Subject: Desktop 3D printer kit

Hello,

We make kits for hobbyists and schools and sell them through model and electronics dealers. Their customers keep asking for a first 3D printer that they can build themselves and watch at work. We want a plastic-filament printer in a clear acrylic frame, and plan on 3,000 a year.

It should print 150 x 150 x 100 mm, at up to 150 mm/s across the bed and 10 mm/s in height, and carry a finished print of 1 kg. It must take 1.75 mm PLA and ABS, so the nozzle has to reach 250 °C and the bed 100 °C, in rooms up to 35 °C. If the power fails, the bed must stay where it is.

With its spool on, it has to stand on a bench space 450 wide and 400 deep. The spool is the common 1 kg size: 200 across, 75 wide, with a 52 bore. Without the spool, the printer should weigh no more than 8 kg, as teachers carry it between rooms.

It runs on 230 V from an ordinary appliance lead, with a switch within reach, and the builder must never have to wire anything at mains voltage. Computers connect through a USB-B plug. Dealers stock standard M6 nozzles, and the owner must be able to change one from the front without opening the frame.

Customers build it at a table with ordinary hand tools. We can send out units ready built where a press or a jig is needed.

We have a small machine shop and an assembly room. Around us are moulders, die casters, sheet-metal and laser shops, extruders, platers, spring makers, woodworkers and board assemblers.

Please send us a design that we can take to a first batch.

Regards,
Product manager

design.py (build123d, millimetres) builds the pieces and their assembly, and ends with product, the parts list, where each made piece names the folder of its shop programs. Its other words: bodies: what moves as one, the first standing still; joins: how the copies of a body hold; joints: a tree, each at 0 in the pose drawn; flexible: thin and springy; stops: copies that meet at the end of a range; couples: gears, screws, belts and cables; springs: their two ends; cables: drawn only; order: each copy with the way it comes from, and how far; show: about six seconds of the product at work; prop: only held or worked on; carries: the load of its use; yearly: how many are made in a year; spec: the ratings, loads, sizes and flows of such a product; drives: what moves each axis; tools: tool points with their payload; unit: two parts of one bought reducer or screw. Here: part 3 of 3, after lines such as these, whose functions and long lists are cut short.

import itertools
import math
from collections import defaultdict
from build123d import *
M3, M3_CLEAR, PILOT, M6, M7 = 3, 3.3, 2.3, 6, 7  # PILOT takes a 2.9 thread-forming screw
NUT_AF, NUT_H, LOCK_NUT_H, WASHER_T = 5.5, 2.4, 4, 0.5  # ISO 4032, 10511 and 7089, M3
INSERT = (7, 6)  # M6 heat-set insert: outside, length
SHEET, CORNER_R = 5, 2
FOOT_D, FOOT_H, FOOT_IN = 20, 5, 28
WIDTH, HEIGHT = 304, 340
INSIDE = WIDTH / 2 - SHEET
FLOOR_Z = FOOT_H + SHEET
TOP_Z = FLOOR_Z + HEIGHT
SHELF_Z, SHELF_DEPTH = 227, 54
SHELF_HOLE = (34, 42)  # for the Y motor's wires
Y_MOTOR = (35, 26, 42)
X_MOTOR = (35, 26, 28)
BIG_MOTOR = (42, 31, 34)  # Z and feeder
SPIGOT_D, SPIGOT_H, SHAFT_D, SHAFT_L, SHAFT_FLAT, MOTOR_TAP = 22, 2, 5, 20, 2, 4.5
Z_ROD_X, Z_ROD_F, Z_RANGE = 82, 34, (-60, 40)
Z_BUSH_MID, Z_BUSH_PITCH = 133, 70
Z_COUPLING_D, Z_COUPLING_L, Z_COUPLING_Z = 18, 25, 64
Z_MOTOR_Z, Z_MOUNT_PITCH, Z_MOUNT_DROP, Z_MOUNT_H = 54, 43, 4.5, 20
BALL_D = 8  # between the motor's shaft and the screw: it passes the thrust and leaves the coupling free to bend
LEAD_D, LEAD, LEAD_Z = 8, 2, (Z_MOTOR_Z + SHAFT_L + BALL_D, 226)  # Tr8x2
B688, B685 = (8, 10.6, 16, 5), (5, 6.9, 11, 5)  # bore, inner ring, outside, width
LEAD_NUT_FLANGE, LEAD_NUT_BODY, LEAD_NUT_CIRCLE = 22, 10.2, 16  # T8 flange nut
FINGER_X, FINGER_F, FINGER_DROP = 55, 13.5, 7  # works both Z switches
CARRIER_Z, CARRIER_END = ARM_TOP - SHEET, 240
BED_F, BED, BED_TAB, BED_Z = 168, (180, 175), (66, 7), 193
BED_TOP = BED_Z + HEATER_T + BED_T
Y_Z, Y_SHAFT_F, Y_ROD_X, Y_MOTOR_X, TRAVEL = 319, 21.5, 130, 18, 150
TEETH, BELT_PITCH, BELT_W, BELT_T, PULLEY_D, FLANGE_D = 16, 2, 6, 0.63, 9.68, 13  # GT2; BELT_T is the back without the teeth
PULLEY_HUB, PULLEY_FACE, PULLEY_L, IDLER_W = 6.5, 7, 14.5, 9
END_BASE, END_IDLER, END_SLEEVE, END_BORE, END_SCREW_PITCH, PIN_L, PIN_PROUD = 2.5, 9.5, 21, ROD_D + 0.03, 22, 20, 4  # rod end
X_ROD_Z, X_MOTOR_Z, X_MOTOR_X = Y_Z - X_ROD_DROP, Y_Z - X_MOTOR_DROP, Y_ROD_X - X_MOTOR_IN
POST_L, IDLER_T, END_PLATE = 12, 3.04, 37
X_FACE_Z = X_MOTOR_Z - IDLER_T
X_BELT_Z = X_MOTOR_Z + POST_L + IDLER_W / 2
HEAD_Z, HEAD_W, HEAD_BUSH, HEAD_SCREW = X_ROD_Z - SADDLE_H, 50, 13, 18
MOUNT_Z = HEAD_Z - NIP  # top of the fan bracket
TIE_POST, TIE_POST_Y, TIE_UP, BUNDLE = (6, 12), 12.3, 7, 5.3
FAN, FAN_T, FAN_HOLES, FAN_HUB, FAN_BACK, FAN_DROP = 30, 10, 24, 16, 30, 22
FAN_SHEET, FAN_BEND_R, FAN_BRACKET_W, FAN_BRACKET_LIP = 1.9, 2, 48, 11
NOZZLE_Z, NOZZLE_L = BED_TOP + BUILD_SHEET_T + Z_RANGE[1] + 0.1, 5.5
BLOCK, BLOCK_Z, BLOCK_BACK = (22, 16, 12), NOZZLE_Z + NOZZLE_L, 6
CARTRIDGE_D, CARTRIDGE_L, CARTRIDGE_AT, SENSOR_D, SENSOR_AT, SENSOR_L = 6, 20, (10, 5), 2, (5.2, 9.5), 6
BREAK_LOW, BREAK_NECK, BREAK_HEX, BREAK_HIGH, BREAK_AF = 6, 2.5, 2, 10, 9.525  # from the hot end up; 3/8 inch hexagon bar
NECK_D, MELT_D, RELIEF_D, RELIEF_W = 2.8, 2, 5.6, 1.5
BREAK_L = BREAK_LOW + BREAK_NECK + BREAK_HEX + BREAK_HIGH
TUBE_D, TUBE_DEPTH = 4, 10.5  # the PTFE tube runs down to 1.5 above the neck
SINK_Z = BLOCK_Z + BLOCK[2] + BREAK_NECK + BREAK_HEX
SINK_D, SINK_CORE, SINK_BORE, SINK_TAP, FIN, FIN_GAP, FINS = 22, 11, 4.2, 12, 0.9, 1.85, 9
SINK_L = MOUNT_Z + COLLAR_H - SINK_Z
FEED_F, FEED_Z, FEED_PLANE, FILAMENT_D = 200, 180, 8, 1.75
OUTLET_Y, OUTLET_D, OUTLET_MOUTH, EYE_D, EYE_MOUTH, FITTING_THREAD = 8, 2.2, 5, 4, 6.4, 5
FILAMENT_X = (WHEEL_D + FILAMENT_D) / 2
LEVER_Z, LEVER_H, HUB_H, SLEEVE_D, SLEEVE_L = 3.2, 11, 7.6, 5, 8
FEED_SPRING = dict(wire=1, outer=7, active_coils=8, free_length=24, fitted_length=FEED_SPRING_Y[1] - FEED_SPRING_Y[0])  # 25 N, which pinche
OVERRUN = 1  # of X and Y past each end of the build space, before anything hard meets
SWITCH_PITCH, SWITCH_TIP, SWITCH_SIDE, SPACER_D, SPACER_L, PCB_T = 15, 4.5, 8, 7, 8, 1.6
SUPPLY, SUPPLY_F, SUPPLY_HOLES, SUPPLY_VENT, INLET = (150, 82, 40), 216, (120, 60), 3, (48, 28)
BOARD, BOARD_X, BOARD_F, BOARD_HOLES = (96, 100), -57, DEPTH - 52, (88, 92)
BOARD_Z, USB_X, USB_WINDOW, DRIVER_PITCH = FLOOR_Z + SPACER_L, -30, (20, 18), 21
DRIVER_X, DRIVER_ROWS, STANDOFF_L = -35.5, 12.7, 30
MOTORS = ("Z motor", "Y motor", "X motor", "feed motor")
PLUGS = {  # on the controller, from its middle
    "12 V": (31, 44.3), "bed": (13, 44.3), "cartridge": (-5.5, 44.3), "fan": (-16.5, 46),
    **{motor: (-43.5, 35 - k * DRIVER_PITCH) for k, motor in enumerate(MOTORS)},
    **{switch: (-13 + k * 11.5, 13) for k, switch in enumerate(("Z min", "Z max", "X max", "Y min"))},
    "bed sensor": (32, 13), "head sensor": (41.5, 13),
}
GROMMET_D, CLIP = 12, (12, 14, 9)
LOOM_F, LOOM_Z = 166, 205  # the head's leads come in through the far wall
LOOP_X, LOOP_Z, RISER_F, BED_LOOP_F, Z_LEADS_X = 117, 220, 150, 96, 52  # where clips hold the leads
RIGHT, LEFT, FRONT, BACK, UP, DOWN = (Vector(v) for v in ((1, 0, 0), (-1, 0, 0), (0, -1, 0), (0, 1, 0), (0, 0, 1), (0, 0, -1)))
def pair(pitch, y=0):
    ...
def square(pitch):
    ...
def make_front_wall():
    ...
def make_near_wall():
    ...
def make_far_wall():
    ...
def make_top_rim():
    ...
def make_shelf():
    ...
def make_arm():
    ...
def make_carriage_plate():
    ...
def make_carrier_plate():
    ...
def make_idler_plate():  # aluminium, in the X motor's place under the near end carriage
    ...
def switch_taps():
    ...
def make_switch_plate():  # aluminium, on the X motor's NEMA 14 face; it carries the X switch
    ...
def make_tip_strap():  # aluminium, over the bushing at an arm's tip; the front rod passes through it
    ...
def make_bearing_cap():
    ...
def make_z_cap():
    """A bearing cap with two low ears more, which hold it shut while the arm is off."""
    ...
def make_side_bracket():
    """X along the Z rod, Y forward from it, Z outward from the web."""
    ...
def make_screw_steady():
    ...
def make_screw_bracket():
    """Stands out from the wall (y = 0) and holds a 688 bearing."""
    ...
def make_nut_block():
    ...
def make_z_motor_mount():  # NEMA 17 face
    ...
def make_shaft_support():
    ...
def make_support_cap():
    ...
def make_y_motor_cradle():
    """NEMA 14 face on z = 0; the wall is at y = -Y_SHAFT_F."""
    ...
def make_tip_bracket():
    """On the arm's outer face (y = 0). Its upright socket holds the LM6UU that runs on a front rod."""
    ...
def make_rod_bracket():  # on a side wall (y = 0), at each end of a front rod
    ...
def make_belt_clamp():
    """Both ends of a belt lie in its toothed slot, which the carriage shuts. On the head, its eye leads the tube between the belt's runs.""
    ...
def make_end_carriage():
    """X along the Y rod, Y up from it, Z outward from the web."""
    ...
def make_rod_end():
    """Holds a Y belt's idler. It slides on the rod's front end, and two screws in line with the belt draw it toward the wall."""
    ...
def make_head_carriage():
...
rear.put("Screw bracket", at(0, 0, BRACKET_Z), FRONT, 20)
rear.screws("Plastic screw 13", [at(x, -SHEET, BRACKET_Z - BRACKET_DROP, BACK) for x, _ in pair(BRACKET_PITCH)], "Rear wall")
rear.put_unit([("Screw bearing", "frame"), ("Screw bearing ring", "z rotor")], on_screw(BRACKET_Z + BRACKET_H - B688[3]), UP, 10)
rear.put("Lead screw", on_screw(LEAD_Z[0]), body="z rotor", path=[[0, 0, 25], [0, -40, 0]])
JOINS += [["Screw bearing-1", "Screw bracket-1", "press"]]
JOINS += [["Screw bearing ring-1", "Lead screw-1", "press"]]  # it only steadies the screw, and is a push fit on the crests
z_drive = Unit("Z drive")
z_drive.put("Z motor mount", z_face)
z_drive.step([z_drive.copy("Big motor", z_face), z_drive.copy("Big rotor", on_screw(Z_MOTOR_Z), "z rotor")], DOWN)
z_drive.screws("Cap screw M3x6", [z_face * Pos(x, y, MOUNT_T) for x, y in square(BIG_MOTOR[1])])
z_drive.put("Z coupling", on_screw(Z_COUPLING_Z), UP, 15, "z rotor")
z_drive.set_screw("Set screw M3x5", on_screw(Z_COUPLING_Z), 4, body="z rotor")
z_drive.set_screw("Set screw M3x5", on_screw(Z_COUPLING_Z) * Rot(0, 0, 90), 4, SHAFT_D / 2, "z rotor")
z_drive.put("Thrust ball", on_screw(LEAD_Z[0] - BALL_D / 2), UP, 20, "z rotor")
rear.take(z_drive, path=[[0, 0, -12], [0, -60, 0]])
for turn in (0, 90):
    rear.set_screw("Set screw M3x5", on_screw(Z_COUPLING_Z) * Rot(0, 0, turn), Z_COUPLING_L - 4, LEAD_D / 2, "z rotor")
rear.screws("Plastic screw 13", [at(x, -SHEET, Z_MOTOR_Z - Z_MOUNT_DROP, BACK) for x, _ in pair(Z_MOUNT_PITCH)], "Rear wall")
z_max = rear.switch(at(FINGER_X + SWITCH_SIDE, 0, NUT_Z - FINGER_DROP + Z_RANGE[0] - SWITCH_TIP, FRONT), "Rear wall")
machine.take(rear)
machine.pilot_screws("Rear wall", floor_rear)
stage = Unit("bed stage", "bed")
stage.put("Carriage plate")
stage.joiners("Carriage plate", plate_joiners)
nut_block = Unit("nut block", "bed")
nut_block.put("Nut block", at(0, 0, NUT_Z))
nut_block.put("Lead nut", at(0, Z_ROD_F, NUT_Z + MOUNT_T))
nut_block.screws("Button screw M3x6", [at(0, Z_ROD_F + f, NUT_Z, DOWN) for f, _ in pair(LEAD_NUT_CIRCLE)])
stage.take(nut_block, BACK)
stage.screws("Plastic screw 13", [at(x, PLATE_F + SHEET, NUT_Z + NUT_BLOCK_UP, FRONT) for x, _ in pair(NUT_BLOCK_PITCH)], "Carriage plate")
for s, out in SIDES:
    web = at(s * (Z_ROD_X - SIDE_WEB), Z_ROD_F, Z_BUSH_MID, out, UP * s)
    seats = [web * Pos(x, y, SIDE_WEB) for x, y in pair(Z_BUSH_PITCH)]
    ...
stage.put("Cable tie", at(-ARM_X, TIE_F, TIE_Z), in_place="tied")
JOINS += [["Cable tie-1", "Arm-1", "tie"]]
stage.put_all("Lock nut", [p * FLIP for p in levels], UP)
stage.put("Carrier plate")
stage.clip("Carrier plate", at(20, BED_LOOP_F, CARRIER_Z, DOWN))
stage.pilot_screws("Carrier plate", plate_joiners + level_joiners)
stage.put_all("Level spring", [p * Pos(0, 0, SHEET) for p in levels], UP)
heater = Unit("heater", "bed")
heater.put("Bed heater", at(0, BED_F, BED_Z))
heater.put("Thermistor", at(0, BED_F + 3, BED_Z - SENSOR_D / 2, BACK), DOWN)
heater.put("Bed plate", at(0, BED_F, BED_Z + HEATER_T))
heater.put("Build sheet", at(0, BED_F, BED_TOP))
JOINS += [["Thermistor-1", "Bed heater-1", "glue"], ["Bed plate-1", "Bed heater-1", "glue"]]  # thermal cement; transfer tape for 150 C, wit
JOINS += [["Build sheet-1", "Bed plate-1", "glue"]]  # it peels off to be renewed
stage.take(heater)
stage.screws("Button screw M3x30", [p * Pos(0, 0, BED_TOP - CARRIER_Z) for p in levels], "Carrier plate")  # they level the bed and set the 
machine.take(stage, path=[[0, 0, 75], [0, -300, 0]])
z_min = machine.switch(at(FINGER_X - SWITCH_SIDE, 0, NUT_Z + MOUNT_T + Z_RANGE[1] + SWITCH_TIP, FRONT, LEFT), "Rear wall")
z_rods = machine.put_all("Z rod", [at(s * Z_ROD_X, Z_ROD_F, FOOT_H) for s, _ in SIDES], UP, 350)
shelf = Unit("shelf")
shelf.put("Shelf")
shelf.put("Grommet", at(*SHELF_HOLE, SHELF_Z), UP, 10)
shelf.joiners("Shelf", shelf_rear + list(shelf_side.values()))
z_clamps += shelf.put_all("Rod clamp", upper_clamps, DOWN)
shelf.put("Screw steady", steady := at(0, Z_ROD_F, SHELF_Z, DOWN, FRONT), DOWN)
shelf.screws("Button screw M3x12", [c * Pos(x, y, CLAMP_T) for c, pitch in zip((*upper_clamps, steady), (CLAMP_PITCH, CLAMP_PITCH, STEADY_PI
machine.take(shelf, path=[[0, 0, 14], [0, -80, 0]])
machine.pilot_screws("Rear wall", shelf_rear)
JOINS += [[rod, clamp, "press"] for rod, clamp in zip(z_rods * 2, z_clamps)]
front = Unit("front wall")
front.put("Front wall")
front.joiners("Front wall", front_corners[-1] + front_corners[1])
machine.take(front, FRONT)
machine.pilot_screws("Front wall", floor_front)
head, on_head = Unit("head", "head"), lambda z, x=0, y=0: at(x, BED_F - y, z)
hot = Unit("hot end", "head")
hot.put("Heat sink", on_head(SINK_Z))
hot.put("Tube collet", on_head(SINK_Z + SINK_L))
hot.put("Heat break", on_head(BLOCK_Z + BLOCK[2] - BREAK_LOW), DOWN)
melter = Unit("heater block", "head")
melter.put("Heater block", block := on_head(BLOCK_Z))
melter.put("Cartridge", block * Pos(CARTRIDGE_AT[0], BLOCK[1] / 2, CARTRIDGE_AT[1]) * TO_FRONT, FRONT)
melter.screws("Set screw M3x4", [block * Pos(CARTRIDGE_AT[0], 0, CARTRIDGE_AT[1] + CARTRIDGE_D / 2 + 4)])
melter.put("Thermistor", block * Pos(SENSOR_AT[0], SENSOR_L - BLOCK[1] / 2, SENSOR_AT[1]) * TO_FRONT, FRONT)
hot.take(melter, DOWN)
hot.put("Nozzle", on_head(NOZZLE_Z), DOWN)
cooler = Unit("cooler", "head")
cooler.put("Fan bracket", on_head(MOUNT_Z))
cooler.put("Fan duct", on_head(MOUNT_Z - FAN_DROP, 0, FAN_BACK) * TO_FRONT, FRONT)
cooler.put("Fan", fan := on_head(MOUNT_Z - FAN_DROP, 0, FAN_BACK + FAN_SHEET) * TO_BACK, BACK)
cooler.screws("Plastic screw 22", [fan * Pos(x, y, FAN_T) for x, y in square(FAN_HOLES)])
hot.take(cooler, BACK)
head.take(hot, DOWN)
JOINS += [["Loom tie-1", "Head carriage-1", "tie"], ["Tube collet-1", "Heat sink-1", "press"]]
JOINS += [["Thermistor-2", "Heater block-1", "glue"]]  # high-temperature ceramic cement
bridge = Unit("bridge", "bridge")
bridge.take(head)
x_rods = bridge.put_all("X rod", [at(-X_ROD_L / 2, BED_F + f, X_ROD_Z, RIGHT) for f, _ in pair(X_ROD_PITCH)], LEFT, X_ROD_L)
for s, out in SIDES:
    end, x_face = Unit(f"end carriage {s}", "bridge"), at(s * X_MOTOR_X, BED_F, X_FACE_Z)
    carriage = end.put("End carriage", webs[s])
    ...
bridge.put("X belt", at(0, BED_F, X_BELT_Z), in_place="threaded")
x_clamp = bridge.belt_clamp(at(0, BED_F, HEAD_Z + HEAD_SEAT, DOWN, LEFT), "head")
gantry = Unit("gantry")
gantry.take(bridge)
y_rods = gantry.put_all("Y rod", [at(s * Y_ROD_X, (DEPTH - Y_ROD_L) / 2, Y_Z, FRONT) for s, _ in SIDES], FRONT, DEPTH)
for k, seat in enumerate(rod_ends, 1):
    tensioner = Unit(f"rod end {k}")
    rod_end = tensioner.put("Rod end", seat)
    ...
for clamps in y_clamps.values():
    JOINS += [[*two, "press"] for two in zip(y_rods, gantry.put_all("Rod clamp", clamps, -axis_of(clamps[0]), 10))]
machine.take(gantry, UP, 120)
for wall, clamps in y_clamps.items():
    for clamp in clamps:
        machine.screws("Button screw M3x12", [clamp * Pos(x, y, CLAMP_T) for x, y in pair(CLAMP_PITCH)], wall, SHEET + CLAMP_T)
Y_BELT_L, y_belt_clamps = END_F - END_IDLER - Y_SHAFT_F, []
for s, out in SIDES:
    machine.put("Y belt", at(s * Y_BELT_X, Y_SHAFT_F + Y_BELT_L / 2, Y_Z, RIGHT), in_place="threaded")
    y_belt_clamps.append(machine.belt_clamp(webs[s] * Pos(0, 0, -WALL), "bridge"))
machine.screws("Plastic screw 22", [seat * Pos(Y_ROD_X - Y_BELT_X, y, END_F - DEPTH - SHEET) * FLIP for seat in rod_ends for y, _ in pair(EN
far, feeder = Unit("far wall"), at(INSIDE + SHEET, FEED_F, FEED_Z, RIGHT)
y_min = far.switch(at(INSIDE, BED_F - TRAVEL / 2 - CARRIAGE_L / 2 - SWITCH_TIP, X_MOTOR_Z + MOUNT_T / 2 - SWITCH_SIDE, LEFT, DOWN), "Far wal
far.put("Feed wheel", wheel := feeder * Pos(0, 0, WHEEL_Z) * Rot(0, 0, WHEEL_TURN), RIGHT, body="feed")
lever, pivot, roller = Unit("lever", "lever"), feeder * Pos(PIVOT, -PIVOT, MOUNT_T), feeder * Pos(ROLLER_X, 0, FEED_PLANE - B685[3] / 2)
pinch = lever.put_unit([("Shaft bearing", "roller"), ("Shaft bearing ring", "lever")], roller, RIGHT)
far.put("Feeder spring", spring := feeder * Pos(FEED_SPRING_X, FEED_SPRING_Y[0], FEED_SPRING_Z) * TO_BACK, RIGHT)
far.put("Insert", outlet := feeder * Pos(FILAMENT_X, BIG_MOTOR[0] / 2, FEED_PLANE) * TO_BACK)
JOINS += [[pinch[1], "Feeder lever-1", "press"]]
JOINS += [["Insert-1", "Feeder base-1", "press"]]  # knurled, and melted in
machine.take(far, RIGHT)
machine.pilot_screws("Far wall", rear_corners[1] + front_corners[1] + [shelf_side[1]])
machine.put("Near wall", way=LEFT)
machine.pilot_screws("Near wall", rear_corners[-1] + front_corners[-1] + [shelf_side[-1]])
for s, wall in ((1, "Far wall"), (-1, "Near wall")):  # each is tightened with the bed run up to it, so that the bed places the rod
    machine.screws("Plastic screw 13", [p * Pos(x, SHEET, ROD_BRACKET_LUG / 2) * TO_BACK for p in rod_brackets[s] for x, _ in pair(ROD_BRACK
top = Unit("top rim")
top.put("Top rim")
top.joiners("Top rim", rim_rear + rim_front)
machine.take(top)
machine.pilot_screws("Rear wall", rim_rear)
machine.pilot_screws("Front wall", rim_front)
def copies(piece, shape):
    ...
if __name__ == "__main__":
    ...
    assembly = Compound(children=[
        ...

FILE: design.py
        PLACES["Y motor cradle"][0] * make_y_motor_cradle(),  # Y motor cradle-1
        PLACES["Y motor"][0] * make_stepper(*Y_MOTOR),  # Y motor-1
        PLACES["Y rotor"][0] * make_rotor(*Y_MOTOR, tail=14),  # Y rotor-1
        *copies("Cap screw M3x6", make_screw(*SCREWS["Cap screw M3x6"])),  # Cap screw M3x6
        *copies("Y coupling", make_y_coupling()),  # Y coupling
        *copies("Set screw M3x5", make_screw(*SCREWS["Set screw M3x5"])),  # Set screw M3x5
        *copies("Shaft support", make_shaft_support()),  # Shaft support
        *copies("Plastic screw 13", make_screw(*SCREWS["Plastic screw 13"])),  # Plastic screw 13
        *copies("Shaft bearing", make_ring(B685[1] + 0.05, *B685[2:])),  # Shaft bearing
        *copies("Shaft bearing ring", make_ring(*B685[:2], B685[3])),  # Shaft bearing ring
        *copies("Support cap", make_support_cap()),  # Support cap
        *copies("Half shaft", make_half_shaft()),  # Half shaft
        *copies("Pulley", make_pulley()),  # Pulley
        *copies("Set screw M3x4", make_screw(*SCREWS["Set screw M3x4"])),  # Set screw M3x4
        PLACES["Z motor mount"][0] * make_z_motor_mount(),  # Z motor mount-1
        *copies("Big motor", make_stepper(*BIG_MOTOR)),  # Big motor
        *copies("Big rotor", make_rotor(*BIG_MOTOR)),  # Big rotor
        PLACES["Z coupling"][0] * make_z_coupling(),  # Z coupling-1
        PLACES["Thrust ball"][0] * make_ball(),  # Thrust ball-1
        PLACES["Screw bracket"][0] * make_screw_bracket(),  # Screw bracket-1
        PLACES["Screw bearing"][0] * make_ring(B688[1] + 0.05, *B688[2:]),  # Screw bearing-1
        PLACES["Screw bearing ring"][0] * make_ring(*B688[:2], B688[3]),  # Screw bearing ring-1
        PLACES["Lead screw"][0] * make_lead_screw(),  # Lead screw-1
        *copies("Switch", make_switch()),  # Switch
        PLACES["Carriage plate"][0] * make_carriage_plate(),  # Carriage plate-1
        PLACES["Nut block"][0] * make_nut_block(),  # Nut block-1
        PLACES["Lead nut"][0] * make_lead_nut(),  # Lead nut-1
        *copies("Button screw M3x6", make_screw(*SCREWS["Button screw M3x6"])),  # Button screw M3x6
        *copies("Side bracket", make_side_bracket()),  # Side bracket
        *copies("Bushing", make_bushing()),  # Bushing
        *copies("Z cap", make_z_cap()),  # Z cap
        *copies("Bearing cap", make_bearing_cap()),  # Bearing cap
        *copies("Arm", make_arm()),  # Arm
        *copies("Tip bracket", make_tip_bracket()),  # Tip bracket
        *copies("Tip strap", make_tip_strap()),  # Tip strap
        *copies("Front rod", make_front_rod()),  # Front rod
        *copies("Rod bracket", make_rod_bracket()),  # Rod bracket
        *copies("Plastic screw 22", make_screw(*SCREWS["Plastic screw 22"])),  # Plastic screw 22
        PLACES["Cable tie"][0] * make_cable_tie(),  # Cable tie-1
        PLACES["Carrier plate"][0] * make_carrier_plate(),  # Carrier plate-1
        *copies("Level spring", make_level_spring()),  # Level spring
        PLACES["Bed heater"][0] * make_bed_heater(),  # Bed heater-1
        *copies("Thermistor", make_pin(SENSOR_D, SENSOR_L)),  # Thermistor
        PLACES["Bed plate"][0] * make_bed_plate(),  # Bed plate-1
        PLACES["Build sheet"][0] * make_build_sheet(),  # Build sheet-1
        *copies("Button screw M3x30", make_screw(*SCREWS["Button screw M3x30"])),  # Button screw M3x30
        *copies("Z rod", make_z_rod()),  # Z rod
        PLACES["Shelf"][0] * make_shelf(),  # Shelf-1
        *copies("Grommet", make_grommet()),  # Grommet
        PLACES["Screw steady"][0] * make_screw_steady(),  # Screw steady-1
        PLACES["Head carriage"][0] * make_head_carriage(),  # Head carriage-1
        *copies("Plastic screw 19", make_screw(*SCREWS["Plastic screw 19"])),  # Plastic screw 19
        PLACES["Heater block"][0] * make_heater_block(),  # Heater block-1
        PLACES["Cartridge"][0] * make_pin(CARTRIDGE_D, CARTRIDGE_L),  # Cartridge-1
        PLACES["Nozzle"][0] * make_nozzle(),  # Nozzle-1
        PLACES["Heat break"][0] * make_heat_break(),  # Heat break-1
        PLACES["Heat sink"][0] * make_heat_sink(),  # Heat sink-1
        PLACES["Tube collet"][0] * make_collet(),  # Tube collet-1
        PLACES["Fan bracket"][0] * make_fan_bracket(),  # Fan bracket-1
        PLACES["Fan"][0] * make_fan(),  # Fan-1
        PLACES["Fan duct"][0] * make_fan_duct(),  # Fan duct-1
        *copies("Plastic screw 9", make_screw(*SCREWS["Plastic screw 9"])),  # Plastic screw 9
        PLACES["Loom tie"][0] * make_loom_tie(),  # Loom tie-1
        *copies("X rod", make_x_rod()),  # X rod
        *copies("End carriage", make_end_carriage()),  # End carriage
        PLACES["Idler plate"][0] * make_idler_plate(),  # Idler plate-1
        PLACES["Idler post"][0] * make_standoff(POST_L),  # Idler post-1
        *copies("Washer", make_ring(3.2, 7, WASHER_T)),  # Washer
        *copies("Idler hub", make_idler_hub()),  # Idler hub
        *copies("Idler", make_idler()),  # Idler
        *copies("Button screw M3x14", make_screw(*SCREWS["Button screw M3x14"])),  # Button screw M3x14
        PLACES["X motor"][0] * make_stepper(*X_MOTOR),  # X motor-1
        PLACES["X rotor"][0] * make_rotor(*X_MOTOR),  # X rotor-1
        PLACES["Switch plate"][0] * make_switch_plate(),  # Switch plate-1
        *copies("Cap screw M3x10", make_screw(*SCREWS["Cap screw M3x10"])),  # Cap screw M3x10
        PLACES["X belt"][0] * make_belt(2 * X_MOTOR_X),  # X belt-1
        *copies("Belt clamp", make_belt_clamp()),  # Belt clamp
        *copies("Y rod", make_y_rod()),  # Y rod
        PLACES["Front wall"][0] * make_front_wall(),  # Front wall-1
        *copies("Rod end", make_rod_end()),  # Rod end
        *copies("Idler pin", make_dowel()),  # Idler pin
        *copies("Y belt", make_belt(Y_BELT_L)),  # Y belt
        PLACES["Set screw M3x3"][0] * make_screw(*SCREWS["Set screw M3x3"]),  # Set screw M3x3-1
        PLACES["Far wall"][0] * make_far_wall(),  # Far wall-1
        PLACES["Spool holder"][0] * make_spool_holder(),  # Spool holder-1
        PLACES["Feeder base"][0] * make_feeder_base(),  # Feeder base-1
        PLACES["Feed wheel"][0] * make_feed_wheel(),  # Feed wheel-1
        PLACES["Feeder lever"][0] * make_feeder_lever(),  # Feeder lever-1
        PLACES["Plastic screw 6"][0] * make_screw(*SCREWS["Plastic screw 6"]),  # Plastic screw 6-1
        PLACES["Pivot sleeve"][0] * make_ring(3.1, SLEEVE_D, SLEEVE_L),  # Pivot sleeve-1
        PLACES["Cap screw M3x20"][0] * make_screw(*SCREWS["Cap screw M3x20"]),  # Cap screw M3x20-1
        PLACES["Feeder spring"][0] * make_feeder_spring(),  # Feeder spring-1
        PLACES["Insert"][0] * make_insert(),  # Insert-1
        PLACES["Tube fitting"][0] * make_fitting(),  # Tube fitting-1
        PLACES["Filament"][0] * make_pin(FILAMENT_D, 78),  # Filament-1
        PLACES["Near wall"][0] * make_near_wall(),  # Near wall-1
        PLACES["Top rim"][0] * make_top_rim(),  # Top rim-1
    ])

# ---------------------------------------------------------------- cables: corners are (x, forward, z)

def run(body, *corners, radius=11):
    """Points and directions along straight runs that one body holds, with rounded corners."""
    points = [Vector(x, -forward, z) for x, forward, z in corners]
    ways = [(b - a).normalized() for a, b in zip(points, points[1:])]
    through = [(points[0], ways[0])]
    for corner, before, after in zip(points[1:], ways, ways[1:]):
        reach = radius * math.tan(math.radians(before.get_angle(after)) / 2)
        through += [(corner - before * reach, before), (corner + after * reach, after)]
    through.append((points[-1], ways[-1]))
    return [(body, p, way) for k, (p, way) in enumerate(through) if k == 0 or (p - through[k - 1][0]).length > 0.5]


def cable(d, colours, *runs, sheath="plastic"):
    """One wire of each colour, side by side; between two runs they hang free."""
    step = Vector(1, 1, 1) * d * 0.72
    return [{"d": d, "finish": f"{colour} {sheath}", "through": [[body, list(p + step * (k - (len(colours) - 1) / 2)), list(way)] for part in runs for body, p, way in part]}
            for k, colour in enumerate(colours)]


def plug(name, dx=0):
    return BOARD_X + PLUGS[name][0] + dx, BOARD_F - PLUGS[name][1]


def to_socket(name, lane, height=40, aside=0):
    """Along a lane on the floor, up, between the controller and its cover, and down into a socket."""
    x, f = plug(name)
    return (x + aside, lane, ON_FLOOR), (x + aside, lane, height), (x, f, height), (x, f, BOARD_Z + PCB_T)


def to_driver(name, lane):
    """The same from the controller's near side."""
    (x, f), side = plug(name), -123 - 4 * MOTORS.index(name)
    return (side, lane, ON_FLOOR), (side, f, ON_FLOOR), (side, f, 42), (x, f, 42), (x, f, BOARD_Z + PCB_T)


def to_terminal(name, pole, lane):
    x, f = plug(name, pole * 2.54)
    return (x, lane, TERMINAL_Z), (x, f - 4, TERMINAL_Z)


def bulge(forward):
    """The middle of the loop that gives the bed its slack; it hangs free, and is listed with the bed"""
    return [("bed", Vector(84, -forward, 105), DOWN)]


def arch(df=0, out=0):
    """The filament's tube from the head over the rim and down the far wall, or a lead bound to it. The arch stands free; its top is listed with the bridge"""
    return (run("head", (-out, BED_F + df, WRAP_Z[0]), (-out, BED_F + df, TOP_Z)),
            [("bridge", Vector(OUTSIDE / 2, -(BED_F + TUBE_F) / 2 - df, ARCH_Z + out), RIGHT)],
            run("frame", (OUTSIDE + out, TUBE_F + df, TOP_Z + 15), (OUTSIDE + out, TUBE_F + df, WRAP_Z[1])))


def from_head(lane, beside, *corners):
    """Up through the head's tie, along the filament's tube, and in through the far wall's grommet to the floor."""
    x, f, _ = corners[-1]
    return (run("head", *corners, (x, f, X_BELT_Z + 10), radius=6), *arch(*beside),
            run("frame", (OUTSIDE, lane, LOOM_Z + 15), (OUTSIDE, lane, LOOM_Z), (ON_WALL, lane, LOOM_Z), (ON_WALL, lane, ON_FLOOR), (120, lane, ON_FLOOR), radius=6))


def from_loop(lane, dz):
    """Through the far wall's clip at the middle of the Y travel, and back over the feeder's motor to a lane."""
    z = LOOP_Z + dz
    return run("frame", (ON_WALL, LOOP_F, z), (ON_WALL, TURN_F, z), (ON_WALL - 8, TURN_F, z - 10), (ON_WALL - 8, lane, z - 10), (ON_WALL - 8, lane, z - 20), radius=6)


def in_tie(dx, df):
    return HEAD_W / 2 + BUNDLE / 2 + dx, BED_F - TIE_POST_Y + df, HEAD_Z - 12


def header(switch):
    """Where a switch module's lead is plugged in."""
    p = (PLACES["Switch"][int(switch.split("-")[1]) - 1] * Pos(-SWITCH_SIDE, -SWITCH_PITCH - 0.75, PCB_T + 4)).position
    return p.X, -p.Y, p.Z


ON_FLOOR, IN_CLIP, TERMINAL_Z, ON_WALL, OUTSIDE = FLOOR_Z + 3, FLOOR_Z + 6, BOARD_Z + 5, INSIDE - 4, WIDTH / 2 + 5
ARCH_Z, WRAP_D, WRAP_Z, TUBE_F, UNDER_BED = 470, 8, (342, 265), FEED_F - FILAMENT_X, CARRIER_Z - 4
UNDER_MOTOR, LOOP_F, LOOP_D, TURN_F = X_FACE_Z - X_MOTOR[2] - 4, 114, 6, BED_F + 14  # the bridge's leads roll in a slanting loop behind the X motor
SLEEVED, TWIN, THREE_CORE, FOUR_CORE = ["black"], ["white", "white"], ["red", "white", "black"], ["blue", "red", "green", "yellow"]
Y_OUTLET = (Y_MOTOR_X - Y_MOTOR[2] + 4, Y_SHAFT_F, Y_Z - Y_MOTOR[0] / 2 - 1.5)
Z_OUTLET = (0, Z_ROD_F + BIG_MOTOR[0] / 2 + 1.5, Z_MOTOR_Z - BIG_MOTOR[2] + 4)
X_OUTLET = (X_MOTOR_X, BED_F + X_MOTOR[0] / 2 + 1.5, X_FACE_Z - X_MOTOR[2] + 4)
FEED_OUTLET = (INSIDE - BIG_MOTOR[2] + 4, FEED_F, FEED_Z - BIG_MOTOR[0] / 2 - 1.5)

# Motors
CABLES = cable(1.3, FOUR_CORE, run(
    "frame", Y_OUTLET, (Y_OUTLET[0], Y_SHAFT_F, 288), (-10, 12, 256), (*SHELF_HOLE, 250), (*SHELF_HOLE, IN_CLIP),
    (SHELF_HOLE[0], 76, IN_CLIP), (-70, 76, ON_FLOOR), (-70, 136, ON_FLOOR), *to_driver("Y motor", 136)))
CABLES += cable(3, SLEEVED, run("frame", Z_OUTLET, (0, 68, Z_OUTLET[2]), (0, 84, ON_FLOOR + 4), (0, 120, ON_FLOOR + 4), (-40, 180, ON_FLOOR), *to_driver("Z motor", 180)))
lane = RISER_F - 3.5
CABLES += cable(3, SLEEVED, run("frame", FEED_OUTLET, (FEED_OUTLET[0], FEED_F, 135), (ON_WALL, lane, 85), (ON_WALL, lane, ON_FLOOR), *to_driver("feed motor", lane)))
f = X_OUTLET[1] + 10
CABLES += cable(1.3, FOUR_CORE, run("bridge", X_OUTLET, (X_MOTOR_X, f, X_OUTLET[2]), (LOOP_X, f, UNDER_MOTOR - 0.5), (LOOP_X, LOOP_F, UNDER_MOTOR - 0.5), radius=6),
                from_loop(RISER_F, -0.5), run("frame", (ON_WALL - 1, RISER_F, FEED_Z - 20), (ON_WALL - 1, RISER_F, ON_FLOOR), *to_driver("X motor", RISER_F)))

# Endstops
for switch, name, x, lane in ((z_min, "Z min", Z_LEADS_X - 2, 155), (z_max, "Z max", Z_LEADS_X + 2, 160)):
    _, f, z = header(switch)
    CABLES += cable(1.2, THREE_CORE, run("frame", header(switch), (FINGER_X, f + 10, z), (x, 44, z), (x, 44, IN_CLIP), (x, lane, IN_CLIP), (20, lane, ON_FLOOR), *to_socket(name, lane), radius=8))
(x, f, z), on_shelf = header(y_min), SHELF_Z + SHEET + 3
CABLES += cable(1.2, THREE_CORE, run("frame", (x, f, z), (118, f, z), (118, 20, z), (118, 20, on_shelf), (118, 62, on_shelf), (118, 62, IN_CLIP), (118, 141, IN_CLIP), (90, 141, ON_FLOOR),
                                     *to_socket("Y min", 141), radius=8))
(x, f, z), lane, under = header(x_max), RISER_F + 3.5, UNDER_MOTOR + 1.5
CABLES += cable(1.2, THREE_CORE, run("bridge", (x, f, z), (LOOP_X + 13, f, under), (LOOP_X + 13, TURN_F, under), (LOOP_X, TURN_F, under), (LOOP_X, LOOP_F, under), radius=6),
                from_loop(lane, 1.5), run("frame", (ON_WALL - 1, lane, FEED_Z - 20), (ON_WALL - 1, lane, ON_FLOOR), *to_socket("X max", lane)))
CABLES += cable(LOOP_D, SLEEVED, run("bridge", (LOOP_X, BED_F + CLIP[0] / 2, UNDER_MOTOR), (LOOP_X, LOOP_F, UNDER_MOTOR)),
                run("frame", (ON_WALL, LOOP_F, LOOP_Z), (ON_WALL, BED_F + CLIP[0] / 2, LOOP_Z)))  # spiral wrap, 4 inside, which carries the loop from clip to clip

# Supply and bed
for pole, colour, x, lane in ((1, "red", 8, 155), (-1, "black", 14, 150)):
    CABLES += cable(3, [colour], run("frame", (x, SUPPLY_F - SUPPLY[1] / 2 - 8, TERMINAL_Z), (x, lane, TERMINAL_Z), *to_terminal("12 V", pole, lane)))
for pole, colour in ((1, "red"), (-1, "black")):  # what is spare lies coiled under the window
    pad, lane = 12 * pole, BED_LOOP_F - 1.5 + 1.3 * pole
    coil = ((pad, BED_F, 150), (pad, BED_F + 17, 150), (pad, BED_F + 17, 170), (pad - 3, BED_F - 17, 170), (pad - 3, BED_F - 17, 154), (pad - 6, BED_F + 8, 154), (pad - 6, BED_F + 8, UNDER_BED))
    CABLES += cable(2.2, [colour], run("bed", (pad, BED_F, BED_Z - 1), *coil, (pad - 9, lane, UNDER_BED), (30, lane, UNDER_BED), radius=7), bulge(lane),
                    run("frame", (30, lane, IN_CLIP), (10, lane, IN_CLIP), (-4, lane, TERMINAL_Z), *to_terminal("bed", pole, lane)), sheath="silicone")
lane = BED_LOOP_F + 3
CABLES += cable(1, TWIN, run("bed", (0, BED_F - 3, BED_Z - 1), (0, BED_F - 12, BED_Z - 2), (0, BED_F - 12, UNDER_BED), (0, lane, UNDER_BED), (30, lane, UNDER_BED), radius=6), bulge(lane),
                run("frame", (30, lane, IN_CLIP), (10, lane, IN_CLIP), (-8, lane, 40), *to_socket("bed sensor", lane)[1:]), sheath="silicone")

# Head: cartridge and thermistor have leads in glass-fibre braid, good for 350 C
for pole in (1, -1):
    x, z, lane = CARTRIDGE_AT[0] + pole, BLOCK_Z + CARTRIDGE_AT[1] - pole, LOOM_F + pole
    end, tie = BED_F - BLOCK[1] / 2 + CARTRIDGE_L, in_tie(pole, 1.5)
    CABLES += cable(1.8, ["red"], *from_head(lane, (2.9 * pole, 0), (x, end, z), (x, end + 8, z), (tie[0], end + 8, z), (*tie[:2], z + 8), tie),
                    run("frame", (90, lane, ON_FLOOR), (-20, lane, ON_FLOOR), (-50, lane, TERMINAL_Z - 4), *to_terminal("cartridge", pole, lane), radius=6), sheath="fibreglass")
sensor, lane, tie = (SENSOR_AT[0], BED_F + BLOCK[1] / 2, BLOCK_Z + SENSOR_AT[1]), LOOM_F + 2.8, in_tie(-1.2, -1)
CABLES += cable(1, TWIN, *from_head(lane, (0, 2.8), sensor, (sensor[0], sensor[1] + 7, sensor[2]), (tie[0], sensor[1] + 7, sensor[2] + 3), (*tie[:2], sensor[2] + 8), tie),
                run("frame", (90, lane, ON_FLOOR), *to_socket("head sensor", lane, 44, -10)), sheath="fibreglass")
corner, lane, tie = (FAN / 2, BED_F - FAN_BACK - FAN_SHEET - FAN_T / 2, MOUNT_Z - FAN_DROP - 5), LOOM_F - 2.8, in_tie(1.2, -1)
CABLES += cable(1, ["red", "black"], *from_head(lane, (0, -2.8), corner, (tie[0], *corner[1:]), (*tie[:2], corner[2]), tie),
                run("frame", (90, lane, ON_FLOOR), *to_socket("fan", lane)))
CABLES += cable(TUBE_D, ["white"], run("head", (0, BED_F, SINK_Z + BREAK_HIGH - TUBE_DEPTH), (0, BED_F, X_BELT_Z + 10)), *arch(),
                run("frame", (outlet.position.X, TUBE_F, outlet.position.Z + 20), (outlet.position.X, TUBE_F, outlet.position.Z)))  # the filament's PTFE tube, 2 x 4, pushed home at both ends
CABLES += cable(WRAP_D, SLEEVED, *arch())  # spiral wrap: it binds the leads to the tube, which holds them up


# ---------------------------------------------------------------- product

def made(material, finish, *names):
    return {name: {"folder": name.lower().replace(" ", "_"), "material": material, "finish": finish} for name in names}


def thread(male, d, pitch, start, end):
    return {"male": male, "d": d, "pitch": pitch, "from": list(start), "to": list(end)}


def tapped(points, z0, z1):
    return [thread(False, M3, 0.5, (x, y, z0), (x, y, z1)) for x, y in points]


def stepper(case, rotor, name, size, finish, grams):
    return {case: {"bought": name, "finish": finish, "material": "mild steel S235", "grams": grams[0], "threads": tapped(square(size[1]), 0, -MOTOR_TAP)},
            rotor: {"bought": name, "finish": "stainless steel", "material": "mild steel S235", "grams": grams[1]}}


def point(place):
    return list(place.position)


def hinge(name, on, moves, place, **more):
    return {"name": name, "type": "hinge", "on": on, "moves": moves, "at": point(place), "axis": list(axis_of(place)), **more}


IDLER, LEAD_SET = "GT2 idler pulley, 16 teeth, 3 mm bore, with ball bearing", "Tr8x2 lead screw with brass flange nut"
LEVER_OPEN = 7
TURN_PER_MM = 360 / (TEETH * BELT_PITCH)
product = {
    "name": "Turnigy acrylic frame 3D printer",
    "yearly": 3000,
    "pieces": {
        **made("acrylic", "clear", *PANELS),
        **made("ABS", "black plastic", "Joiner", "Bearing cap", "Z cap", "Side bracket", "Rod clamp", "Screw steady", "Screw bracket", "Nut block", "Shaft support", "Support cap", "Tip bracket", "Rod bracket", "Rod end"),
        **made("PA6-GF30", "black plastic", "Z motor mount", "Y motor cradle", "End carriage", "Head carriage", "Belt clamp", "Fan duct", "Feeder base", "Feeder lever", "Spool holder"),
        **made("hardened shaft steel", "chrome", "Z rod", "Front rod", "Y rod", "X rod"),
        **made("stainless steel 303", "stainless steel", "Half shaft", "Heat break"),
        **made("aluminium 6061-T6", "aluminium", "Y coupling", "Heat sink", "Heater block"),
        **made("aluminium 5052-H32", "aluminium", "Fan bracket", "Idler plate", "Switch plate", "Rod stop", "Tip strap"),
        **made("aluminium 5052-H32", "#d9c45a anodised aluminium", "Bed plate"),
        **made("brass C360", "brass", "Feed wheel"),
        **made("stainless steel 304", "stainless steel", "Level spring", "Feeder spring"),
        **made("FR4", "green", "Controller"),
        **{name: {"bought": f"{kind} {'2.9' if kind == 'TAPPING' else 'M3'}x{length}", "finish": "blackened steel"} for name, (kind, length) in SCREWS.items()},
        "Nut": {"bought": "ISO4032 M3", "finish": "blackened steel"},
        "Lock nut": {"bought": "ISO10511 M3", "finish": "blackened steel"},
        "Washer": {"bought": "ISO7089 M3", "finish": "blackened steel"},
        "Insert": {"bought": f"INSERT M6x{INSERT[1]}"},
        "Idler pin": {"bought": f"ISO2338 {M3}x{PIN_L}"},
        "Thrust ball": {"bought": f"BALL {BALL_D}"},
        "Foot": {"bought": f"FOOT {FOOT_D}x{FOOT_H}"},
        "Shaft bearing": {"bought": "BEARING 685"}, "Shaft bearing ring": {"bought": "BEARING 685"},
        "Screw bearing": {"bought": "BEARING 688"}, "Screw bearing ring": {"bought": "BEARING 688"},
        "Bushing": {"bought": "LM6UU linear ball bushing 6 x 12 x 19", "material": "bearing steel 100Cr6", "finish": "steel", "grams": 8},
        **stepper("Y motor", "Y rotor", "stepper motor NEMA 14, 42 long, double shaft, 1 A, 0.2 N m", Y_MOTOR, "black paint", (185, 65)),
        **stepper("X motor", "X rotor", "stepper motor NEMA 14, 28 long, 0.8 A, 0.12 N m", X_MOTOR, "black paint", (115, 35)),
        **stepper("Big motor", "Big rotor", "stepper motor NEMA 17, 34 long, 0.85 A, 0.26 N m", BIG_MOTOR, "black paint", (170, 55)),
        "Lead screw": {"bought": LEAD_SET, "material": "stainless steel 304", "finish": "stainless steel"},
        "Lead nut": {"bought": LEAD_SET, "material": "brass C360", "finish": "brass", "threads": tapped([(0, y) for y, _ in pair(LEAD_NUT_CIRCLE)], 0, 3.5)},
        "Z coupling": {"bought": "helical beam coupling 18 x 25, bores 5 and 8", "material": "aluminium 6061-T6", "finish": "aluminium",
                       "threads": [thread(False, M3, 0.5, way * d / 2 + UP * z, way * Z_COUPLING_D / 2 + UP * z) for way in (RIGHT, BACK) for d, z in ((SHAFT_D, 4), (LEAD_D, Z_COUPLING_L - 4))]},
        "Pulley": {"bought": "GT2 pulley, 16 teeth, 5 mm bore", "material": "aluminium 6061-T6", "finish": "aluminium",
                   "threads": [thread(False, M3, 0.5, (SHAFT_D / 2, 0, PULLEY_HUB / 2), (FLANGE_D / 2, 0, PULLEY_HUB / 2))]},
        "Idler": {"bought": IDLER, "material": "aluminium 6061-T6", "finish": "aluminium"},
        "Idler hub": {"bought": IDLER, "material": "bearing steel 100Cr6", "finish": "steel"},
        "X belt": {"bought": "GT2 timing belt, 6 wide, 540 long", "material": "rubber CR", "finish": "black rubber"},
        "Y belt": {"bought": "GT2 timing belt, 6 wide, 556 long", "material": "rubber CR", "finish": "black rubber"},
        "Spacer": {"bought": "nylon spacer 3.2 x 7 x 8", "material": "PA6", "finish": "black plastic"},
        "Idler post": {"bought": "hexagon standoff M3 x 12, tapped through", "material": "free-cutting steel 11SMnPb30", "finish": "zinc steel", "threads": tapped([(0, 0)], 0, POST_L)},
        "Cover post": {"bought": "hexagon standoff M3 x 30, tapped at both ends", "material": "brass C360", "finish": "brass", "threads": tapped([(0, 0)], 0, 10) + tapped([(0, 0)], STANDOFF_L, STANDOFF_L - 10)},
        "Driver": {"bought": "A4988 stepper driver module with heat sink and socket strips", "finish": "#b3202a plastic", "grams": 4},
        "Pivot sleeve": {"bought": "brass spacer 3.1 x 5 x 8", "material": "brass C360", "finish": "brass"},
        "Switch": {"bought": "endstop microswitch module, 5 V, three wires", "finish": "#b3202a plastic", "grams": 3},
        "Supply": {"bought": "enclosed power supply 230 V to 12 V 200 W, with fused and switched IEC inlet", "finish": "zinc steel", "grams": 620,
                   "threads": tapped([(x - SUPPLY[0] / 2, y) for x, _ in pair(SUPPLY_HOLES[0]) for y, _ in pair(SUPPLY_HOLES[1])], 0, 5)},
        "Bed heater": {"bought": "aluminium-core heater board 12 V 90 W with thermal fuse", "material": "aluminium 5052-H32", "finish": "#c9b445 paint", "grams": 255},  # no catalogue part: a heater maker etches it to the bed's outline
        "Build sheet": {"bought": "self-adhesive polyimide build sheet 160 x 160 x 0.1", "finish": "#d2a23a plastic", "grams": 4},
        "Thermistor": {"bought": "NTC thermistor 100 k, glass bead", "material": "glass", "finish": "black plastic"},
        "Cartridge": {"bought": "heater cartridge 12 V 40 W, 6 x 20", "material": "stainless steel 304", "finish": "stainless steel"},
        "Nozzle": {"bought": "printer nozzle M6, 0.4 mm", "material": "brass C360", "finish": "brass", "threads": [thread(True, M6, 1, (0, 0, NOZZLE_L), (0, 0, NOZZLE_L + BLOCK[2] - BREAK_LOW))]},
        "Tube fitting": {"bought": "push-in fitting PC4-M6", "material": "brass C360", "finish": "brass", "threads": [thread(True, M6, 1, (0, 0, 0), (0, 0, -FITTING_THREAD))]},
        "Tube collet": {"bought": "push-in cartridge for 4 mm tube, to press into an 8 bore", "material": "brass C360", "finish": "brass"},
        "Fan": {"bought": "fan 30 x 10, 12 V 1 W", "material": "PBT-GF30", "finish": "black plastic", "grams": 8},
        "Cable tie": {"bought": "nylon cable tie", "material": "PA6", "finish": "black plastic", "flexible": True},
        "Loom tie": {"bought": "nylon cable tie 2.5 wide, cut short", "material": "PA6", "finish": "black plastic", "flexible": True},
        "Cable clip": {"bought": "self-adhesive cable clip for bundles to 10", "material": "PA6", "finish": "clear"},
        "Grommet": {"bought": "rubber grommet, bore 9, for a 12 hole in a 5 panel", "material": "rubber", "finish": "black rubber"},
        "Filament": {"bought": "PLA filament 1.75", "material": "PLA", "finish": "orange plastic", "prop": True},
    },
    "bodies": dict(BODIES),
    "joins": JOINS,
    "joints": [
        {"name": "z", "type": "slide", "on": "frame", "moves": "bed", "at": [0, -Z_ROD_F, Z_BUSH_MID], "axis": list(UP), "range": list(Z_RANGE)},
        {"name": "y", "type": "slide", "on": "frame", "moves": "bridge", "at": [0, -BED_F, Y_Z], "axis": list(BACK), "range": [-TRAVEL / 2 - OVERRUN, TRAVEL / 2]},
        {"name": "x", "type": "slide", "on": "bridge", "moves": "head", "at": [0, -BED_F, X_ROD_Z], "axis": list(RIGHT), "range": [-TRAVEL / 2 - OVERRUN, TRAVEL / 2]},
        hinge("feed", "frame", "feed", wheel),
        hinge("z rotor", "frame", "z rotor", z_face),
        hinge("y rotor", "frame", "y rotor", y_face),
        hinge("x rotor", "bridge", "x rotor", hub),
        hinge("x idler", "bridge", "x idler", PLACES["Idler"][0]),
        hinge("y idler 1", "frame", "y idler 1", PLACES["Idler"][1]),
        hinge("y idler 2", "frame", "y idler 2", PLACES["Idler"][2]),
        hinge("lever", "frame", "lever", pivot, range=[-LEVER_OPEN, 0]),  # with no filament in, it swings on 3 degrees to a screw's head
        hinge("roller", "lever", "roller", roller),
    ],
    "stops": [
        {"joint": "z", "at": Z_RANGE[0], "between": ["Nut block-1", z_max]}, {"joint": "z", "at": Z_RANGE[1], "between": ["Nut block-1", z_min]},
        {"joint": "y", "at": TRAVEL / 2, "between": ["End carriage-2", y_min]}, {"joint": "y", "at": -TRAVEL / 2 - OVERRUN, "between": ["End carriage-2", "Rod end-2"]},
        {"joint": "x", "at": TRAVEL / 2, "between": ["Fan bracket-1", x_max]}, {"joint": "x", "at": -TRAVEL / 2 - OVERRUN, "between": ["Head carriage-1", "End carriage-1"]},
        {"joint": "lever", "at": 0, "between": [pinch[0], "Filament-1"]}, {"joint": "lever", "at": -LEVER_OPEN, "between": ["Feeder lever-1", "Feed wheel-1"]},
    ],
    "couples": [
        {"follows": "z rotor", "drive": "z", "ratio": -360 / LEAD, "between": ["Lead screw-1", "Lead nut-1"], "unit": True},
        {"follows": "y rotor", "drive": "y", "ratio": TURN_PER_MM, "between": ["Pulley-2", y_belt_clamps[1]], "belt": "Y belt-2"},
        {"follows": "x rotor", "drive": "x", "ratio": TURN_PER_MM, "between": ["Pulley-3", x_clamp], "belt": "X belt-1"},
        {"follows": "x idler", "drive": "x rotor", "between": ["Idler-1", "Pulley-3"], "belt": "X belt-1"},
        {"follows": "y idler 1", "drive": "y rotor", "between": ["Idler-2", "Pulley-1"], "belt": "Y belt-1"},
        {"follows": "y idler 2", "drive": "y rotor", "between": ["Idler-3", "Pulley-2"], "belt": "Y belt-2"},
    ],
    "springs": [{"copy": "Feeder spring-1", "from": ["lever", point(spring)], "to": ["frame", point(spring * Pos(0, 0, FEED_SPRING["fitted_length"]))]}],
    "drives": [  # peak: from the holding torque; rated: half of that, as a stepper gives at speed
        {"joint": "z", "by": ["Big motor-1", "Big rotor-1"], "rated": 110, "peak": 220, "speed": 10},
        {"joint": "y", "by": ["Y motor-1", "Y rotor-1"], "rated": 19, "peak": 38, "speed": 150},
        {"joint": "x", "by": ["X motor-1", "X rotor-1"], "rated": 11, "peak": 23, "speed": 150},
        {"joint": "feed", "by": ["Big motor-2", "Big rotor-2"], "rated": 0.13, "peak": 0.26, "speed": 420},
    ],
    "tools": [{"on": "Bed plate-1", "at": [0, -BED_F, BED_TOP], "payload_kg": 1}, {"on": "Nozzle-1", "at": [0, -BED_F, NOZZLE_Z], "payload_kg": 0}],
    "carries": [{"on": ["Bed plate-1"], "newtons": 10}, {"on": ["Spool holder-1"], "newtons": 13}],
    # Rails: 230 V through the fused, switched and earthed inlet to the supply; that switch cuts drives and heaters.
    #   12 V, 16.7 A from the supply, by two 14 AWG leads to J1; the 10 A fuse F1 feeds the bed, and the 7.5 A fuse F2 all the rest; 5 V, 0.1 A from U1 for logic and switches.
    # Motors, each by four 24 AWG cores from an A4988 with a heat sink (1 A a phase even without): Z A1/J5 0.85 A, Y A2/J6 1 A, X A3/J7 0.8 A, feed A4/J8 0.85 A.
    # Heaters: bed 7.5 A from Q1/J2 by a red and a black 16 AWG lead; cartridge 3.3 A from Q2/J3 by two 20 AWG leads. Both are off while the processor is in reset.
    # Fan 0.1 A from J4, always on, behind the 0.35 A resettable fuse F3, and the thermistors of bed (J13) and head (J14): a twin lead each.
    # Endstops Z min, Z max, X max, Y min: J9 to J12, three cores each. There are no encoders or brakes.
    # USB at J16 carries data only; the array U4 clamps both its lines against static.
    # The firmware cuts both heaters on a failed sensor or overheating; only the bed has a thermal fuse as well.
    "cables": CABLES,
    "order": machine.steps,
    "show": [
        {"move": {"z": 40, "x": -70, "y": 70}, "seconds": 1.5},
        {"move": {"x": 70, "feed": 90}, "seconds": 1, "steady": True},
        {"move": {"y": -70, "feed": 180}, "seconds": 1, "steady": True},
        {"move": {"x": -70, "feed": 270}, "seconds": 1, "steady": True},
        {"move": {"y": 70, "feed": 360}, "seconds": 1, "steady": True},
        {"move": {"z": -55, "x": 0, "y": 0}, "seconds": 1.5},
    ],
    "spec": {"grams": 6500,
             "volts": 230, "watts": 200, "hot": {"Cartridge-1": 250, "Bed heater-1": 100},
             "flows": [{"of": "filament", "in": [0, -BED_F, SINK_Z + SINK_L + 2], "out": [0, -BED_F, NOZZLE_Z + 0.4], "bore": 0.4}]},
}
for name, planned in {
    "Heat sink": [thread(False, M7, 1, (0, 0, 0), (0, 0, SINK_TAP))],
    "Heat break": [thread(True, M6, 1, (0, 0, 0), (0, 0, BREAK_LOW)), thread(True, M7, 1, (0, 0, BREAK_L), (0, 0, BREAK_L - BREAK_HIGH + RELIEF_W))],
    "Switch plate": tapped(switch_taps(), 0, IDLER_T),
    "Heater block": [thread(False, M6, 1, (0, 0, 0), (0, 0, BLOCK[2])), *tapped([(CARTRIDGE_AT[0], 0)], BLOCK[2], CARTRIDGE_AT[1] + CARTRIDGE_D / 2)],
}.items():
    product["pieces"][name]["threads"] = planned
